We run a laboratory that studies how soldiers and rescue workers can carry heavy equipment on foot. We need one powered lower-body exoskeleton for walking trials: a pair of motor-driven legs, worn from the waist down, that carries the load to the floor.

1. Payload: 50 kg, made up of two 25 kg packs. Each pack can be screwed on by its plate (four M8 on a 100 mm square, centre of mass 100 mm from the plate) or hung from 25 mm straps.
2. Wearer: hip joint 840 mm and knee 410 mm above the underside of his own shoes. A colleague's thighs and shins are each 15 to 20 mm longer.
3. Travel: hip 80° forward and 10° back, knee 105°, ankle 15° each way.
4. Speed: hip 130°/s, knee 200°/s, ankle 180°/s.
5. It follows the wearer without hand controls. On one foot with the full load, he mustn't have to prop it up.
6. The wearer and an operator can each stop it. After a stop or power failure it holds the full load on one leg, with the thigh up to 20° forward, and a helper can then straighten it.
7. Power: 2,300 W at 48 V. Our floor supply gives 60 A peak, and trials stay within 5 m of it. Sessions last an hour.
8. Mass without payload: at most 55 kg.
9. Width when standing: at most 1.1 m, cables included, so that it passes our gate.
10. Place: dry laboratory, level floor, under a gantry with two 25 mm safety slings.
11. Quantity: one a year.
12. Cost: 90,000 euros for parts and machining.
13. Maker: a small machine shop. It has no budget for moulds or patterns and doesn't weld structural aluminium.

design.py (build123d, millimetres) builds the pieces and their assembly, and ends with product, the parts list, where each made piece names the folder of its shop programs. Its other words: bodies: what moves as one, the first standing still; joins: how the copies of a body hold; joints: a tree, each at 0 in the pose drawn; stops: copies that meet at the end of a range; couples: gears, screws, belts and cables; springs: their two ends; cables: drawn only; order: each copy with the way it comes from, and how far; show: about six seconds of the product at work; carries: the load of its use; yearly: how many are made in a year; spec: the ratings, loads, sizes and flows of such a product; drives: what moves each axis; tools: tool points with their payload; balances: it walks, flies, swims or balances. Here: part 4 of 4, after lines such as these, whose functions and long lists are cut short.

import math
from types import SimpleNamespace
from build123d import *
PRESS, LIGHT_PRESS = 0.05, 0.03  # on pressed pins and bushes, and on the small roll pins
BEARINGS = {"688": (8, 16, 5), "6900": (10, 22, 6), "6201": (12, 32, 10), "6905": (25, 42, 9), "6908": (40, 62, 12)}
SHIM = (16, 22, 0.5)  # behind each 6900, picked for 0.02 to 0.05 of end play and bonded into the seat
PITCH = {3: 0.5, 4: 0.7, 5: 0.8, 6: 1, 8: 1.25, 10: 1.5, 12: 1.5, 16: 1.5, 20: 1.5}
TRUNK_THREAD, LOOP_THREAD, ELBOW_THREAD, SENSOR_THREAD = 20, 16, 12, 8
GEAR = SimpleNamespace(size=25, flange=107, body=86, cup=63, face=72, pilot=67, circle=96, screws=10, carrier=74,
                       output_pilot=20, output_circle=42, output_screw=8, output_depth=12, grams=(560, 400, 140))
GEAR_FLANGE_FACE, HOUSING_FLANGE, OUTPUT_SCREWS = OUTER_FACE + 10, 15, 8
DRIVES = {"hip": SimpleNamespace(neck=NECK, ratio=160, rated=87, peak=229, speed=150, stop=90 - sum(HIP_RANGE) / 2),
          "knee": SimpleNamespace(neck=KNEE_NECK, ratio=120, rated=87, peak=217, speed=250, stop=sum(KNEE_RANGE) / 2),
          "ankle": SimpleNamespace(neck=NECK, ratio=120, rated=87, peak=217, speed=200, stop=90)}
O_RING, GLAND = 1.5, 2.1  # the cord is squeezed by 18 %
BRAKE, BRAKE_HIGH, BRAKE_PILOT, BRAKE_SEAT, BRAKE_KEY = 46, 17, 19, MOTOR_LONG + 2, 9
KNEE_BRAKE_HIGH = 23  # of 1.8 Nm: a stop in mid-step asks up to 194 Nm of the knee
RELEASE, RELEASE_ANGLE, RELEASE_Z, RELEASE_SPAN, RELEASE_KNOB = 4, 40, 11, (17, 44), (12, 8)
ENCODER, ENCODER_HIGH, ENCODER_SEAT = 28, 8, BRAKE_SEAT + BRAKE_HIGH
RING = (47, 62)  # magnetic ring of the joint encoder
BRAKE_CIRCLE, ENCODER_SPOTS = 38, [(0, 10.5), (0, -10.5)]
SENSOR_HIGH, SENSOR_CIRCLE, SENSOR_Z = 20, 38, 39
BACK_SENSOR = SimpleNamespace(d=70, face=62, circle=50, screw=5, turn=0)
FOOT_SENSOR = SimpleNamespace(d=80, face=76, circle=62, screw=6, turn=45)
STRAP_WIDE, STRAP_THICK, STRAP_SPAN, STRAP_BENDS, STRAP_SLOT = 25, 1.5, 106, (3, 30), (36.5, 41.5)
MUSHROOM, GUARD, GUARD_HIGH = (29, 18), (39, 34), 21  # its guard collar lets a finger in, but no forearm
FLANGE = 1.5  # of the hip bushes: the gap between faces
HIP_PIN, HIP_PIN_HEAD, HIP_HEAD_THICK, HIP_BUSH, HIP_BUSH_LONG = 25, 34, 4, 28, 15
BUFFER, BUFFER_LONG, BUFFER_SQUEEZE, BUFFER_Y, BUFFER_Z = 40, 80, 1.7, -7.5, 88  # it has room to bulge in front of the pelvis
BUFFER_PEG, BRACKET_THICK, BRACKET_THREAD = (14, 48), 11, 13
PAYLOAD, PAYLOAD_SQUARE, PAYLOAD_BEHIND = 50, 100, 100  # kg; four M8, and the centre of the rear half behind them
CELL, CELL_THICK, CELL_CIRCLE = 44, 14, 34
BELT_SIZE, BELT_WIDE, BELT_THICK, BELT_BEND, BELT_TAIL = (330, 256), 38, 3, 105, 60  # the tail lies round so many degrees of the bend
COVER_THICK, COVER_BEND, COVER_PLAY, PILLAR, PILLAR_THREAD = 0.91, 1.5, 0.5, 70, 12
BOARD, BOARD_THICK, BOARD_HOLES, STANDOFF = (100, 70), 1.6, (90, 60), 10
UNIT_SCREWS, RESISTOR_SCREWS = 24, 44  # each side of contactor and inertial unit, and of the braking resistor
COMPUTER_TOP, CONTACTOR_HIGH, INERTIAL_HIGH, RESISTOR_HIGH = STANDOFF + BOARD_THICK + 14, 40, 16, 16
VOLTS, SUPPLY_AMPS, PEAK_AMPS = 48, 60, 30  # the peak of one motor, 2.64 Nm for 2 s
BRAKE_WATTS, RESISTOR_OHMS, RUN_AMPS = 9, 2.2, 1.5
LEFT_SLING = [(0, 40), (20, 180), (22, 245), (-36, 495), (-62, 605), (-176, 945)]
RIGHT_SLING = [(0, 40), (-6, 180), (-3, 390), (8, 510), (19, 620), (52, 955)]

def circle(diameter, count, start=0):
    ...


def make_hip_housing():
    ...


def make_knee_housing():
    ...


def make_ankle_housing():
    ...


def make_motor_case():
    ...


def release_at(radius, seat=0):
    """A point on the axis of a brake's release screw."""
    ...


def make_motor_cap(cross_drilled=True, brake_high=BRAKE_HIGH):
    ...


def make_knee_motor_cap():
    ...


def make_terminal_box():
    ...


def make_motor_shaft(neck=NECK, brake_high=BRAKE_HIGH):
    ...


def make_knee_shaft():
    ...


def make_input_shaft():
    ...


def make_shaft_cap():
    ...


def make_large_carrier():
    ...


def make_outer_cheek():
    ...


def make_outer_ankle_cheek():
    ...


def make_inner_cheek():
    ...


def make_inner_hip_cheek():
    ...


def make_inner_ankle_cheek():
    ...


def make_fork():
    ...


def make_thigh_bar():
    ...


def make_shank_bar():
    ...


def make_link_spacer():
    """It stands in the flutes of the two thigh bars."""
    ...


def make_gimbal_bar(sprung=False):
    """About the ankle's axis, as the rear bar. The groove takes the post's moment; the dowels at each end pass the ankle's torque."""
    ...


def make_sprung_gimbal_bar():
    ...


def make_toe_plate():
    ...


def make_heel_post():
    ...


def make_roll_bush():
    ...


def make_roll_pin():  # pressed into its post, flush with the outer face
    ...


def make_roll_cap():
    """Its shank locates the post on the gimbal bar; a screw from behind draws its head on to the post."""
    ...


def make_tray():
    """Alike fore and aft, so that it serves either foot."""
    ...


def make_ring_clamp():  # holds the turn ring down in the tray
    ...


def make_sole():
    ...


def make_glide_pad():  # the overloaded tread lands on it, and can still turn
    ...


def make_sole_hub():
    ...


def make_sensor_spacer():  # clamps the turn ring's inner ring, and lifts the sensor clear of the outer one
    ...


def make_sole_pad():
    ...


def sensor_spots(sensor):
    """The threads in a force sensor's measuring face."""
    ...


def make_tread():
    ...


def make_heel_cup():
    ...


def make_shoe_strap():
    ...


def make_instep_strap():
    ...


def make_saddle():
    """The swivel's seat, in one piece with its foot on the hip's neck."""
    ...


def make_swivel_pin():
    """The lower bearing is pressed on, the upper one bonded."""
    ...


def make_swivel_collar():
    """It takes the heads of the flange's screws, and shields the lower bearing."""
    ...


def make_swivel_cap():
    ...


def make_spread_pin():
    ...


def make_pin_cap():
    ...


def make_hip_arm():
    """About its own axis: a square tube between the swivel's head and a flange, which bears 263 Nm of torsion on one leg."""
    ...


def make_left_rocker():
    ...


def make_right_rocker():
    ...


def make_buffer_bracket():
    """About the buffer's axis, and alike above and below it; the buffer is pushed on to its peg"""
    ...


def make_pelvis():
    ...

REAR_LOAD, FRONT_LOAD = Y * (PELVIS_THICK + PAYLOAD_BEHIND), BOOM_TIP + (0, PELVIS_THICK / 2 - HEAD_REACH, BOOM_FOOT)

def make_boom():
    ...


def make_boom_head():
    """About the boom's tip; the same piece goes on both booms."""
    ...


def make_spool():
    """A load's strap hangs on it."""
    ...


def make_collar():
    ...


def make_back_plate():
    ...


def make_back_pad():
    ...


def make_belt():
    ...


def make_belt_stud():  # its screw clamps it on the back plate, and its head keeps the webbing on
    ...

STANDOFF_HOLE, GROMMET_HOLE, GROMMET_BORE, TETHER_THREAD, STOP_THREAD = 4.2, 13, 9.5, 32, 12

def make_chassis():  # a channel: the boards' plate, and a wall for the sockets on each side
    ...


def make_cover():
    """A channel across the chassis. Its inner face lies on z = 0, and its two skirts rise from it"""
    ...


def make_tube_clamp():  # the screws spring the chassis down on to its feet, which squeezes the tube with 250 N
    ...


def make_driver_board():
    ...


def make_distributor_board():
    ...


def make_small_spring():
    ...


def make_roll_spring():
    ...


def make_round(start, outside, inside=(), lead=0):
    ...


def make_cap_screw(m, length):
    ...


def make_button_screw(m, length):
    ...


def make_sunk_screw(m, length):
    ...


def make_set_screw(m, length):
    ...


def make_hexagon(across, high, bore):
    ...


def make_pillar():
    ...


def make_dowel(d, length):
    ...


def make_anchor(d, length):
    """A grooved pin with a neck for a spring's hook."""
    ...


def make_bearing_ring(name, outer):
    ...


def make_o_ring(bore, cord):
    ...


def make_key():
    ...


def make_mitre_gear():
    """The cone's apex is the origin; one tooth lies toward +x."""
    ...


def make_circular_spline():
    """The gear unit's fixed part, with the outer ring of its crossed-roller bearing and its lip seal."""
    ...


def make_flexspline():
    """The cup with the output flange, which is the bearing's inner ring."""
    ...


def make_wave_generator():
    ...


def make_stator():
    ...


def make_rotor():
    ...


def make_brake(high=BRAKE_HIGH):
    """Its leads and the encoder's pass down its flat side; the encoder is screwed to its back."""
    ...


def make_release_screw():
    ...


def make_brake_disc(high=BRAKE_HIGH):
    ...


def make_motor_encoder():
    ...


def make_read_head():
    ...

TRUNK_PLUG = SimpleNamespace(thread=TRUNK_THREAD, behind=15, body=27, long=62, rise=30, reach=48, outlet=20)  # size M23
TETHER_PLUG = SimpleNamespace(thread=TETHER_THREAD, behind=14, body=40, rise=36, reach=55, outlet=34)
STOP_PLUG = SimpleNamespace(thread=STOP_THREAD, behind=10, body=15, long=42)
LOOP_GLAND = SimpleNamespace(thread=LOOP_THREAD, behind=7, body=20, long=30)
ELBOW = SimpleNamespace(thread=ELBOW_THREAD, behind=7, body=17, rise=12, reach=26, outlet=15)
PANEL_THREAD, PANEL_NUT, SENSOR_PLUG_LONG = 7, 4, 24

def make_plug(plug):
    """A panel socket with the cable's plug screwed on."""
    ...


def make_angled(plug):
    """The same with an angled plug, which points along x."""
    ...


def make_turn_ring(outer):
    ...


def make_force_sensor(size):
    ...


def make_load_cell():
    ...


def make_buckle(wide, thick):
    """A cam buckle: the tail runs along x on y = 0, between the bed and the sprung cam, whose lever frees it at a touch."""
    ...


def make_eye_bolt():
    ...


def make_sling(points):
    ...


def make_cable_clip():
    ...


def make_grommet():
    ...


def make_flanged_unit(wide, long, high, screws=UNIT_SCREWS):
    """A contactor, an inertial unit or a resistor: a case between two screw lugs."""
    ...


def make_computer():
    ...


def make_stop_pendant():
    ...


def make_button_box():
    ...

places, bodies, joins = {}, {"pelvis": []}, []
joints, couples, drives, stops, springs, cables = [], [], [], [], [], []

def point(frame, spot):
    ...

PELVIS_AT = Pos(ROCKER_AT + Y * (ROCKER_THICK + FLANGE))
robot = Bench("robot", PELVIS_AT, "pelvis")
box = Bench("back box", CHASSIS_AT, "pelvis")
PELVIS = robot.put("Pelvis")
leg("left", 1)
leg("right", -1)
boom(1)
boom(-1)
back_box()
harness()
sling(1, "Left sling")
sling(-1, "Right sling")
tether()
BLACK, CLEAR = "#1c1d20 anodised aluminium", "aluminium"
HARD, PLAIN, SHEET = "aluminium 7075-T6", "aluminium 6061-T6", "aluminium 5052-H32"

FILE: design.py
MADE = {
    (HARD, BLACK): ["Hip housing", "Knee housing", "Ankle housing", "Outer cheek", "Inner cheek", "Inner hip cheek", "Outer ankle cheek",
                    "Inner ankle cheek", "Fork", "Thigh bar", "Shank bar", "Gimbal bar", "Sprung gimbal bar", "Toe plate", "Heel post", "Foot tray",
                    "Ring clamp", "Sole", "Tread", "Hip saddle", "Hip arm", "Left rocker", "Right rocker", "Buffer bracket", "Pelvis"],
    (HARD, CLEAR): ["Swivel pin"],
    (PLAIN, BLACK): ["Motor cap", "Knee motor cap", "Link spacer", "Swivel cap", "Boom", "Boom head", "Back plate", "Tube clamp"],
    (PLAIN, CLEAR): ["Motor case", "Terminal box", "Large carrier", "Sole hub", "Sensor spacer", "Spool"],
    (PLAIN, "#c9b36a anodised aluminium"): ["Swivel collar"],
    (PLAIN, "#b01c38 anodised aluminium"): ["Collar"],
    (SHEET, BLACK): ["Chassis", "Cover"],
    ("steel C45", "steel"): ["Motor shaft", "Knee shaft", "Input shaft"],
    ("alloy steel 42CrMo4", "blackened steel"): ["Spread pin", "Roll pin"],
    ("stainless steel 303", "stainless steel"): ["Roll cap", "Pin cap", "Shaft cap", "Belt stud"],
    ("brass C360", "brass"): ["Roll bush"],
    ("spring steel", "steel"): ["Small spring", "Roll spring"],
    ("acetal (POM)", "black plastic"): ["Glide pad"],
    ("rubber", "black rubber"): ["Sole pad"],
    ("foam", "black foam"): ["Back pad"],
    ("fabric", "black fabric"): ["Belt", "Shoe strap", "Instep strap"],
    ("PA12", "black plastic"): ["Heel cup"],
    ("FR4", "green"): ["Driver board", "Distributor board"],
}
BEARING_GRAMS = {"6905": (17, 24), "6908": (46, 66)}  # inner and outer ring of the thin-section sizes
STANDARDS = {"Cap screw": "ISO4762", "Button screw": "ISO7380", "Bright screw": "ISO7380", "Sunk screw": "ISO10642", "Set screw": "ISO4026",
             "Tapping screw": "TAPPING", "Lock nut": "ISO10511"}


def thread(male, d, start, end, pitch=None):
    return {"male": male, "d": d, "pitch": pitch or PITCH[d], "from": list(start), "to": list(end)}


def threads(d, spots, start, end):
    return [thread(False, d, (*spot, start), (*spot, end)) for spot in spots]


def bought(name, finish, material, grams, **more):
    return {"bought": name, "finish": finish, "material": material, "grams": grams, **more}


def parts_list():
    pieces = {name: {"folder": name.lower().replace(" ", "_"), "material": material, "finish": finish}
              for (material, finish), names in MADE.items() for name in names}
    for name in places:
        kind, _, size = name.rpartition(" ")
        if kind in STANDARDS:
            bright = kind in ("Bright screw", "Sunk screw", "Lock nut")
            pieces[name] = {"bought": f"{STANDARDS[kind]} {size}", "finish": "zinc steel" if bright else "blackened steel"}
        elif kind in ("Dowel", "Anchor"):
            d, length = map(int, size.split("x"))
            title, steel = ("hardened dowel pin ISO 8734", "bearing steel 100Cr6") if kind == "Dowel" else ("grooved pin with neck DIN 1469", "steel")
            pieces[name] = bought(f"{title} {size}", "steel", steel, round(0.006 * d * d * length, 1))
    for size, (bore, outside, wide) in BEARINGS.items():
        for k, ring in enumerate(("inner", "outer")):
            thin = size in BEARING_GRAMS and bought(f"sealed ball bearing {size}, {bore} x {outside} x {wide}", "steel", "steel", BEARING_GRAMS[size][k])
            pieces[f"Bearing {size} {ring}"] = thin or {"bought": f"BEARING {size}"}
    for joint, spec in DRIVES.items():
        kind = joint.title()
        unit = (f"strain wave reducer, size {GEAR.size}, {spec.ratio}:1, with crossed-roller output bearing and lip seal, "
                f"{spec.rated} Nm rated, {spec.peak} Nm peak")
        holes = threads(GEAR.output_screw, circle(GEAR.output_circle, OUTPUT_SCREWS), GEAR.face, GEAR.face - GEAR.output_depth)
        pieces[kind + " circular spline"] = bought(unit, "blackened steel", "steel", GEAR.grams[0])
        pieces[kind + " flexspline"] = bought(unit, "steel", "steel", GEAR.grams[1], threads=holes)
        pieces[kind + " wave generator"] = bought(unit, "steel", "steel", GEAR.grams[2])
    motor = "frameless brushless motor 54 x 46 with thermistor, 48 V 500 W, 0.088 Nm/A, 1.2 Nm rated at 4000 rpm, 3.6 Nm peak, 5200 rpm free"
    brake = f"spring-applied holding brake {BRAKE} x {BRAKE_HIGH}, 1.3 Nm, released by {VOLTS} V {BRAKE_WATTS} W or by hand"
    knee_brake = f"spring-applied holding brake {BRAKE} x {KNEE_BRAKE_HIGH}, 1.8 Nm, released by {VOLTS} V {BRAKE_WATTS} W or by hand"
    release = thread(False, RELEASE, release_at(BRAKE / 2), release_at(BRAKE / 2 - 2 * RELEASE))
    encoder = f"absolute kit encoder {ENCODER} mm, 17 bit, BiSS-C over RS-422, 5 V"
    ring = "crossed-roller bearing 50 x 80 x 13, plain rings without holes, sealed"
    lifting = "lifting strap of polyester webbing band, 25 mm x 1 m, with sewn loops, working load 500 kg"
    hybrid = f"hybrid connector M23, 3 x {PEAK_AMPS} A and 14 signal contacts, a key position of its own for each joint, panel socket M20 with"
    power = "keyed circular connector M32 x 1.5, 2 x 80 A and 10 signal contacts,"
    button = "latching emergency stop button in a box 44 x 40 with guard collar, 2 NC, 48 V 2 A"
    cam = "cam buckle for {} mm webbing: one end is sewn round its bar, the tail is drawn through under its sprung cam"

    def screwed(d, long=PANEL_THREAD):
        return [thread(True, d, (0, 0, 0), (0, 0, -long), PITCH.get(d, 1.5))]

    def nut(d, finish, material, grams):
        return bought(f"panel nut M{d} x 1.5", finish, material, grams, threads=[thread(False, d, (0, 0, 0), (0, 0, PANEL_NUT), 1.5)])

    def sensor(size, rating, grams):
        holes = threads(5, circle(SENSOR_CIRCLE, 4, 45), 0, 9) + threads(size.screw, sensor_spots(size), SENSOR_HIGH, SENSOR_HIGH - 9)
        return bought(f"six-axis force and torque sensor {size.d} x {SENSOR_HIGH}, {rating}, CAN, 5 V", "aluminium", HARD, grams, threads=holes)

    cell_holes = threads(4, circle(CELL_CIRCLE, 3, 90), 0, 11) + threads(8, [(0, 0)], 0, CELL_THICK)
    return pieces | {
        "Stator": bought(motor, "copper", "steel", 430),
        "Rotor": bought(motor, "steel", "steel", 165),
        "Brake": bought(brake, "zinc steel", "steel", 125, threads=threads(3, ENCODER_SPOTS, BRAKE_HIGH, BRAKE_HIGH - 6) + [release]),
        "Release screw": bought("the brake's hand release: thumb screw M4 with cone point and nylon patch", "blackened steel", "steel", 8,
                                threads=[thread(True, RELEASE, *[(0, 0, z) for z in RELEASE_SPAN[::-1]])]),
        "Brake disc": bought(brake, "steel", "steel", 25),
        "Knee brake": bought(knee_brake, "zinc steel", "steel", 170,
                             threads=threads(3, ENCODER_SPOTS, KNEE_BRAKE_HIGH, KNEE_BRAKE_HIGH - 6) + [release]),
        "Knee brake disc": bought(knee_brake, "steel", "steel", 30),
        "Motor encoder": bought(encoder, "black plastic", "PBT-GF30", 8),
        "Encoder hub": bought(encoder, "aluminium", PLAIN, 2),
        "Mitre gear": bought("mitre bevel gear, module 1.25, 20 teeth, case-hardened, bore 8", "steel", "steel", 30),
        "Read head": bought("absolute magnetic encoder read head for a gap of 1 mm, 18 bit, BiSS-C over RS-422, 5 V", "black plastic", "PBT-GF30", 8),
        "Magnetic ring": bought("magnetic code ring 47 x 62 x 2", "dark grey paint", "steel", 16),
        "Hip bush": bought("PTFE-lined flanged plain bush 25 x 28 x 16.5, steel-backed", "steel", "steel", 19),
        "Buffer": bought("urethane compression spring 40 x 13.5 x 80, 80 Shore A, 130 N/mm", "black rubber", "TPU", 105),
        "Spring pin": bought("spring pin ISO 8752 3 x 18", "blackened steel", "spring steel", 0.6),
        "Shim": bought("shim ring DIN 988 16 x 22 x 0.5", "steel", "steel", 0.7),
        "Key": bought("parallel key DIN 6885 A 3 x 3 x 12", "steel", "steel", 0.8),
        "Large O-ring": {"bought": f"ORING {GEAR.carrier - 3}x{O_RING}"},
        "Standoff": {"bought": f"STANDOFF M3x{STANDOFF}"},
        "Plug": bought(f"{hybrid} cable plug", "nickel", PLAIN, 60, threads=screwed(TRUNK_THREAD)),
        "Angled plug": bought(f"{hybrid} angled cable plug", "nickel", PLAIN, 70, threads=screwed(TRUNK_THREAD)),
        "Gland": bought("straight fitting M16 x 1.5 for 12 mm conduit", "nickel", PLAIN, 12, threads=screwed(LOOP_THREAD)),
        "Elbow": bought("swivel elbow fitting M12 x 1.5 for 12 mm conduit", "nickel", PLAIN, 14, threads=screwed(ELBOW_THREAD)),
        "Sensor plug": bought("keyed circular connector M8, 4 contacts, panel socket with cable plug", "nickel", PLAIN, 8, threads=screwed(8, 5)),
        "Blanking plug": bought("blanking plug M8", "black plastic", "PA6", 0.6, threads=screwed(8, 5)),
        "Stop plug": bought("keyed circular connector M12, 8 x 2 A, panel socket with cable plug", "nickel", PLAIN, 18, threads=screwed(STOP_THREAD)),
        "Tether plug": bought(f"{power} panel socket with angled cable plug", "black plastic", "PA6-GF30", 120, threads=screwed(TETHER_THREAD)),
        "Socket nut": nut(TRUNK_THREAD, "nickel", "brass C360", 6),
        "Stop nut": nut(STOP_THREAD, "nickel", "brass C360", 2.5),
        "Tether nut": nut(TETHER_THREAD, "black plastic", "PA6", 3),
        "Supply plug": bought(f"{power} cable plug", "black plastic", "PA6-GF30", 90),
        "Stop pendant": bought("emergency stop button in a box, 2 NC, 48 V 2 A", "#e8c21a plastic", "PC", 150),
        "Button box": bought(button, "black plastic", "PC", 35),
        "Stop button": bought(button, "#b01c1c plastic", "PC", 10),
        "Turn ring outer": bought(ring, "steel", "steel", 165),
        "Turn ring inner": bought(ring, "steel", "steel", 115),
        "Force sensor": sensor(BACK_SENSOR, "2 kN, 120 Nm", 190),
        "Foot sensor": sensor(FOOT_SENSOR, "3 kN, 200 Nm", 260),
        "Load cell": bought("three-axis load cell 44 x 14, 500 N", "aluminium", HARD, 55, threads=cell_holes),
        "Belt buckle": bought(cam.format(BELT_WIDE), "#6a6d70 plastic", "acetal (POM)", 20),
        "Shoe buckle": bought(cam.format(STRAP_WIDE), "black plastic", "acetal (POM)", 8),
        "Eye bolt": bought("eye bolt DIN 580 M10", "zinc steel", "steel", 100, threads=screwed(10, 17)),
        "Left sling": bought(lifting, "#ff6a2a fabric", "fabric", 35),
        "Right sling": bought(lifting, "#ff6a2a fabric", "fabric", 35),
        "Cable clip": bought("cable clip for 25.4 mm tube", "white plastic", "PA6", 4),
        "Grommet": bought(f"grommet {GROMMET_BORE} x {GROMMET_HOLE} for sheet to 2.5 mm", "black rubber", "rubber", 0.6),
        "Pillar": bought(f"hexagon spacer M4 x {PILLAR}, tapped at both ends", "aluminium", PLAIN, 7,
                         threads=threads(4, [(0, 0)], 0, PILLAR_THREAD) + threads(4, [(0, 0)], PILLAR, PILLAR - PILLAR_THREAD)),
        "Computer": bought("single-board computer 100 x 70 with two CAN ports and bridge inputs, 24 V 12 W", "#1c5a3a plastic", "FR4", 140),
        "Contactor": bought("DC contactor 48 V 80 A, coil 24 V 3 W with suppressor", "black plastic", "PBT-GF30 V0", 150),
        "Inertial unit": bought("inertial measurement unit, 5 V 0.3 W", "orange paint", PLAIN, 30),
        "Braking resistor": bought(f"aluminium-clad braking resistor {RESISTOR_OHMS} ohm, 60 W, 1500 J pulse, with a thermostat that opens at 120 C",
                                   "#c9b36a anodised aluminium", PLAIN, 85),
    }


def placed(piece, shape):
    return [at * shape for at in places[piece]]


def stride(hand, hip=0, knee=0, ankle=0, abduction=0, rotation=0, roll=0, twist=0):
    return {f"{hand} hip": hip, f"{hand} knee": knee, f"{hand} ankle": ankle, f"{hand} hip abduction": abduction, f"{hand} hip rotation": rotation,
            f"{hand} ankle roll": roll, f"{hand} ankle rotation": twist}


def pace(swing, stance, side):
    """The weight sways over one foot; the other leg is lifted, swung out and set down."""
    standing = stride(stance, abduction=-10, roll=10)
    return [{"move": stride(stance, abduction=-4, roll=4) | stride(swing, abduction=4, roll=-4), "seconds": 0.5},
            {"move": standing | stride(swing, 62, 88, 8, 6, 8, -3, 5 * side), "seconds": 1},
            {"move": standing | stride(swing, 38, 25, -18, 14, 14, 4, -8 * side), "seconds": 0.8},
            {"move": stride(stance) | stride(swing), "seconds": 1}]


if __name__ == "__main__":
    assembly = Compound(children=[
        *placed("Pelvis", make_pelvis()),  # Pelvis
        *placed("Hip housing", make_hip_housing()),  # Hip housing
        *placed("Knee housing", make_knee_housing()),  # Knee housing
        *placed("Ankle housing", make_ankle_housing()),  # Ankle housing
        *placed("Input shaft", make_input_shaft()),  # Input shaft
        *placed("Shaft cap", make_shaft_cap()),  # Shaft cap
        *placed("Large carrier", make_large_carrier()),  # Large carrier
        *placed("Motor shaft", make_motor_shaft()),  # Motor shaft
        *placed("Knee shaft", make_knee_shaft()),  # Knee shaft
        *placed("Motor case", make_motor_case()),  # Motor case
        *placed("Motor cap", make_motor_cap()),  # Motor cap
        *placed("Knee motor cap", make_knee_motor_cap()),  # Knee motor cap
        *placed("Terminal box", make_terminal_box()),  # Terminal box
        *placed("Outer cheek", make_outer_cheek()),  # Outer cheek
        *placed("Fork", make_fork()),  # Fork
        *placed("Inner cheek", make_inner_cheek()),  # Inner cheek
        *placed("Inner hip cheek", make_inner_hip_cheek()),  # Inner hip cheek
        *placed("Outer ankle cheek", make_outer_ankle_cheek()),  # Outer ankle cheek
        *placed("Sprung gimbal bar", make_sprung_gimbal_bar()),  # Sprung gimbal bar
        *placed("Gimbal bar", make_gimbal_bar()),  # Gimbal bar
        *placed("Inner ankle cheek", make_inner_ankle_cheek()),  # Inner ankle cheek
        *placed("Sole", make_sole()),  # Sole
        *placed("Sole pad", make_sole_pad()),  # Sole pad
        *placed("Sole hub", make_sole_hub()),  # Sole hub
        *placed("Sensor spacer", make_sensor_spacer()),  # Sensor spacer
        *placed("Small spring", make_small_spring()),  # Small spring
        *placed("Foot tray", make_tray()),  # Foot tray
        *placed("Ring clamp", make_ring_clamp()),  # Ring clamp
        *placed("Heel post", make_heel_post()),  # Heel post
        *placed("Roll bush", make_roll_bush()),  # Roll bush
        *placed("Tread", make_tread()),  # Tread
        *placed("Heel cup", make_heel_cup()),  # Heel cup
        *placed("Shoe strap", make_shoe_strap()),  # Shoe strap
        *placed("Instep strap", make_instep_strap()),  # Instep strap
        *placed("Toe plate", make_toe_plate()),  # Toe plate
        *placed("Roll pin", make_roll_pin()),  # Roll pin
        *placed("Roll cap", make_roll_cap()),  # Roll cap
        *placed("Roll spring", make_roll_spring()),  # Roll spring
        *placed("Glide pad", make_glide_pad()),  # Glide pad
        *placed("Shank bar", make_shank_bar()),  # Shank bar
        *placed("Link spacer", make_link_spacer()),  # Link spacer
        *placed("Thigh bar", make_thigh_bar()),  # Thigh bar
        *placed("Hip saddle", make_saddle()),  # Hip saddle
        *placed("Swivel pin", make_swivel_pin()),  # Swivel pin
        *placed("Swivel collar", make_swivel_collar()),  # Swivel collar
        *placed("Swivel cap", make_swivel_cap()),  # Swivel cap
        *placed("Hip arm", make_hip_arm()),  # Hip arm
        *placed("Left rocker", make_left_rocker()),  # Left rocker
        *placed("Right rocker", make_right_rocker()),  # Right rocker
        *placed("Buffer bracket", make_buffer_bracket()),  # Buffer bracket
        *placed("Spread pin", make_spread_pin()),  # Spread pin
        *placed("Pin cap", make_pin_cap()),  # Pin cap
        *placed("Boom", make_boom()),  # Boom
        *placed("Collar", make_collar()),  # Collar
        *placed("Boom head", make_boom_head()),  # Boom head
        *placed("Spool", make_spool()),  # Spool
        *placed("Chassis", make_chassis()),  # Chassis
        *placed("Distributor board", make_distributor_board()),  # Distributor board
        *placed("Driver board", make_driver_board()),  # Driver board
        *placed("Tube clamp", make_tube_clamp()),  # Tube clamp
        *placed("Cover", make_cover()),  # Cover
        *placed("Back plate", make_back_plate()),  # Back plate
        *placed("Belt", make_belt()),  # Belt
        *placed("Belt stud", make_belt_stud()),  # Belt stud
        *placed("Back pad", make_back_pad()),  # Back pad

        *placed("Bearing 688 inner", make_bearing_ring("688", outer=False)),  # Bearing 688 inner
        *placed("Bearing 688 outer", make_bearing_ring("688", outer=True)),  # Bearing 688 outer
        *placed("Bearing 6900 inner", make_bearing_ring("6900", outer=False)),  # Bearing 6900 inner
        *placed("Bearing 6900 outer", make_bearing_ring("6900", outer=True)),  # Bearing 6900 outer
        *placed("Bearing 6201 inner", make_bearing_ring("6201", outer=False)),  # Bearing 6201 inner
        *placed("Bearing 6201 outer", make_bearing_ring("6201", outer=True)),  # Bearing 6201 outer
        *placed("Bearing 6905 inner", make_bearing_ring("6905", outer=False)),  # Bearing 6905 inner
        *placed("Bearing 6905 outer", make_bearing_ring("6905", outer=True)),  # Bearing 6905 outer
        *placed("Bearing 6908 inner", make_bearing_ring("6908", outer=False)),  # Bearing 6908 inner
        *placed("Bearing 6908 outer", make_bearing_ring("6908", outer=True)),  # Bearing 6908 outer
        *placed("Hip circular spline", make_circular_spline()),  # Hip circular spline
        *placed("Hip flexspline", make_flexspline()),  # Hip flexspline
        *placed("Hip wave generator", make_wave_generator()),  # Hip wave generator
        *placed("Knee circular spline", make_circular_spline()),  # Knee circular spline
        *placed("Knee flexspline", make_flexspline()),  # Knee flexspline
        *placed("Knee wave generator", make_wave_generator()),  # Knee wave generator
        *placed("Ankle circular spline", make_circular_spline()),  # Ankle circular spline
        *placed("Ankle flexspline", make_flexspline()),  # Ankle flexspline
        *placed("Ankle wave generator", make_wave_generator()),  # Ankle wave generator
        *placed("Hip bush", make_round(-FLANGE, [(35, 0), (HIP_BUSH + PRESS, HIP_BUSH_LONG)], [(HIP_PIN, HIP_BUSH_LONG)], lead=0.3)),  # Hip bush
        *placed("Buffer", make_round(0, [(BUFFER, BUFFER_LONG)], [(BUFFER_PEG[0] - 0.5, BUFFER_LONG)])),  # Buffer
        *placed("Shim", make_round(0, [(SHIM[1] - 0.1, SHIM[2])], [(SHIM[0], SHIM[2])])),  # Shim
        *placed("Read head", make_read_head()),  # Read head
        *placed("Mitre gear", make_mitre_gear()),  # Mitre gear
        *placed("Key", make_key()),  # Key
        *placed("Large O-ring", make_o_ring(GEAR.carrier - 3, O_RING)),  # Large O-ring
        *placed("Rotor", make_rotor()),  # Rotor
        *placed("Stator", make_stator()),  # Stator
        *placed("Brake", make_brake()),  # Brake
        *placed("Brake disc", make_brake_disc()),  # Brake disc
        *placed("Knee brake", make_brake(KNEE_BRAKE_HIGH)),  # Knee brake
        *placed("Knee brake disc", make_brake_disc(KNEE_BRAKE_HIGH)),  # Knee brake disc
        *placed("Release screw", make_release_screw()),  # Release screw
        *placed("Encoder hub", make_round(0, [(11.8, 7)], [(6, 7)])),  # Encoder hub
        *placed("Motor encoder", make_motor_encoder()),  # Motor encoder
        *placed("Magnetic ring", make_round(0, [(RING[1] - 0.1, 2)], [(RING[0], 2)])),  # Magnetic ring
        *placed("Plug", make_plug(TRUNK_PLUG)),  # Plug
        *placed("Angled plug", make_angled(TRUNK_PLUG)),  # Angled plug
        *placed("Gland", make_plug(LOOP_GLAND)),  # Gland
        *placed("Elbow", make_angled(ELBOW)),  # Elbow
        *placed("Sensor plug", make_round(-5, [(8, 0), (12, 12), (9, SENSOR_PLUG_LONG)], lead=0.5)),  # Sensor plug
        *placed("Blanking plug", make_round(-5, [(8, 0), (12, 3)], lead=0.5)),  # Blanking plug
        *placed("Stop plug", make_plug(STOP_PLUG)),  # Stop plug
        *placed("Tether plug", make_angled(TETHER_PLUG)),  # Tether plug
        *placed("Socket nut", make_hexagon(24, PANEL_NUT, TRUNK_THREAD)),  # Socket nut
        *placed("Stop nut", make_hexagon(15, PANEL_NUT, STOP_THREAD)),  # Stop nut
        *placed("Tether nut", make_hexagon(38, PANEL_NUT, TETHER_THREAD)),  # Tether nut
        *placed("Turn ring outer", make_turn_ring(outer=True)),  # Turn ring outer
        *placed("Turn ring inner", make_turn_ring(outer=False)),  # Turn ring inner
        *placed("Force sensor", make_force_sensor(BACK_SENSOR)),  # Force sensor
        *placed("Foot sensor", make_force_sensor(FOOT_SENSOR)),  # Foot sensor
        *placed("Shoe buckle", make_buckle(STRAP_WIDE, STRAP_THICK)),  # Shoe buckle
        *placed("Belt buckle", make_buckle(BELT_WIDE, BELT_THICK)),  # Belt buckle
        *placed("Cable clip", make_cable_clip()),  # Cable clip
        *placed("Load cell", make_load_cell()),  # Load cell
        *placed("Standoff", make_round(0, [(STANDOFF_HOLE, STANDOFF)], [(3, STANDOFF)])),  # Standoff
        *placed("Grommet", make_grommet()),  # Grommet
        *placed("Computer", make_computer()),  # Computer
        *placed("Contactor", make_flanged_unit(36, 36, CONTACTOR_HIGH)),  # Contactor
        *placed("Inertial unit", make_flanged_unit(30, 36, INERTIAL_HIGH)),  # Inertial unit
        *placed("Braking resistor", make_flanged_unit(30, 76, RESISTOR_HIGH, RESISTOR_SCREWS)),  # Braking resistor
        *placed("Pillar", make_pillar()),  # Pillar
        *placed("Eye bolt", make_eye_bolt()),  # Eye bolt
        *placed("Left sling", make_sling(LEFT_SLING)),  # Left sling
        *placed("Right sling", make_sling(RIGHT_SLING)),  # Right sling
        *placed("Supply plug", make_round(0, [(40, 35), (34, 60)], lead=1)),  # Supply plug
        *placed("Stop pendant", make_stop_pendant()),  # Stop pendant
        *placed("Button box", make_button_box()),  # Button box
        *placed("Stop button", make_round(0, [(18, 9), MUSHROOM], lead=1.5)),  # Stop button
        *placed("Spring pin", make_round(0, [(3, 18)], [(1.8, 18)], lead=0.2)),  # Spring pin
        *placed("Lock nut M4", make_hexagon(7, 5, 4)),  # Lock nut M4
        *placed("Lock nut M6", make_hexagon(10, 7, 6)),  # Lock nut M6
        *placed("Tapping screw 3.5x16", make_round(-16, [(3.5, 0), (7, 2.6)])),  # Tapping screw 3.5x16
        *placed("Anchor 6x20", make_anchor(6, 20)),  # Anchor 6x20
        *placed("Anchor 6x25", make_anchor(6, 25)),  # Anchor 6x25
        *placed("Anchor 8x35", make_anchor(8, 35)),  # Anchor 8x35
        *placed("Bright screw M3x6", make_button_screw(3, 6)),  # Bright screw M3x6
        *placed("Bright screw M6x16", make_button_screw(6, 16)),  # Bright screw M6x16
        *placed("Button screw M3x6", make_button_screw(3, 6)),  # Button screw M3x6
        *placed("Button screw M4x10", make_button_screw(4, 10)),  # Button screw M4x10
        *placed("Button screw M4x12", make_button_screw(4, 12)),  # Button screw M4x12
        *placed("Button screw M5x10", make_button_screw(5, 10)),  # Button screw M5x10
        *placed("Button screw M6x16", make_button_screw(6, 16)),  # Button screw M6x16
        *placed("Cap screw M3x8", make_cap_screw(3, 8)),  # Cap screw M3x8
        *placed("Cap screw M3x10", make_cap_screw(3, 10)),  # Cap screw M3x10
        *placed("Cap screw M3x12", make_cap_screw(3, 12)),  # Cap screw M3x12
        *placed("Cap screw M3x20", make_cap_screw(3, 20)),  # Cap screw M3x20
        *placed("Cap screw M4x12", make_cap_screw(4, 12)),  # Cap screw M4x12
        *placed("Cap screw M4x30", make_cap_screw(4, 30)),  # Cap screw M4x30
        *placed("Cap screw M4x80", make_cap_screw(4, 80)),  # Cap screw M4x80
        *placed("Cap screw M5x12", make_cap_screw(5, 12)),  # Cap screw M5x12
        *placed("Cap screw M5x20", make_cap_screw(5, 20)),  # Cap screw M5x20
        *placed("Cap screw M5x35", make_cap_screw(5, 35)),  # Cap screw M5x35
        *placed("Cap screw M6x14", make_cap_screw(6, 14)),  # Cap screw M6x14
        *placed("Cap screw M6x20", make_cap_screw(6, 20)),  # Cap screw M6x20
        *placed("Cap screw M6x45", make_cap_screw(6, 45)),  # Cap screw M6x45
        *placed("Cap screw M6x50", make_cap_screw(6, 50)),  # Cap screw M6x50
        *placed("Cap screw M8x16", make_cap_screw(8, 16)),  # Cap screw M8x16
        *placed("Cap screw M8x20", make_cap_screw(8, 20)),  # Cap screw M8x20
        *placed("Cap screw M8x30", make_cap_screw(8, 30)),  # Cap screw M8x30
        *placed("Dowel 5x14", make_dowel(5, 14)),  # Dowel 5x14
        *placed("Dowel 5x16", make_dowel(5, 16)),  # Dowel 5x16
        *placed("Dowel 8x24", make_dowel(8, 24)),  # Dowel 8x24
        *placed("Dowel 8x36", make_dowel(8, 36)),  # Dowel 8x36
        *placed("Dowel 10x22", make_dowel(10, 22)),  # Dowel 10x22
        *placed("Set screw M5x8", make_set_screw(5, 8)),  # Set screw M5x8
        *placed("Sunk screw M5x12", make_sunk_screw(5, 12)),  # Sunk screw M5x12
        *placed("Sunk screw M6x12", make_sunk_screw(6, 12)),  # Sunk screw M6x12
        *placed("Sunk screw M6x16", make_sunk_screw(6, 16)),  # Sunk screw M6x16
    ])

product = {
    "name": "Powered lower-body exoskeleton",
    "yearly": 1,  # a research prototype
    "pieces": parts_list(),
    "bodies": bodies,
    "joins": joins,
    "joints": joints,
    "couples": couples,
    "drives": drives,
    "stops": stops,
    "springs": springs,
    "cables": cables,
    "order": robot.steps,
    "balances": True,
    "tools": [{"on": PELVIS, "at": point(PELVIS_AT, (REAR_LOAD + FRONT_LOAD) / 2), "payload_kg": PAYLOAD}],  # the centre of the load's two halves
    "carries": [{"on": [PELVIS], "newtons": 490}, {"on": ["Spool-1", "Spool-2"], "newtons": 245}, {"on": ["Tread-1", "Tread-2"], "newtons": 800}],
    "show": pace("left", "right", 1) + pace("right", "left", -1),
    "spec": {"grams": 43000,
             "volts": VOLTS, "watts": 2300,
             "loads": [{"joint": f"left {joint}", "newton_metres": spec.peak} for joint, spec in DRIVES.items()]
             + [{"on": "Spool-1", "newtons": 245, "way": [0, 0, -1]}]},
}
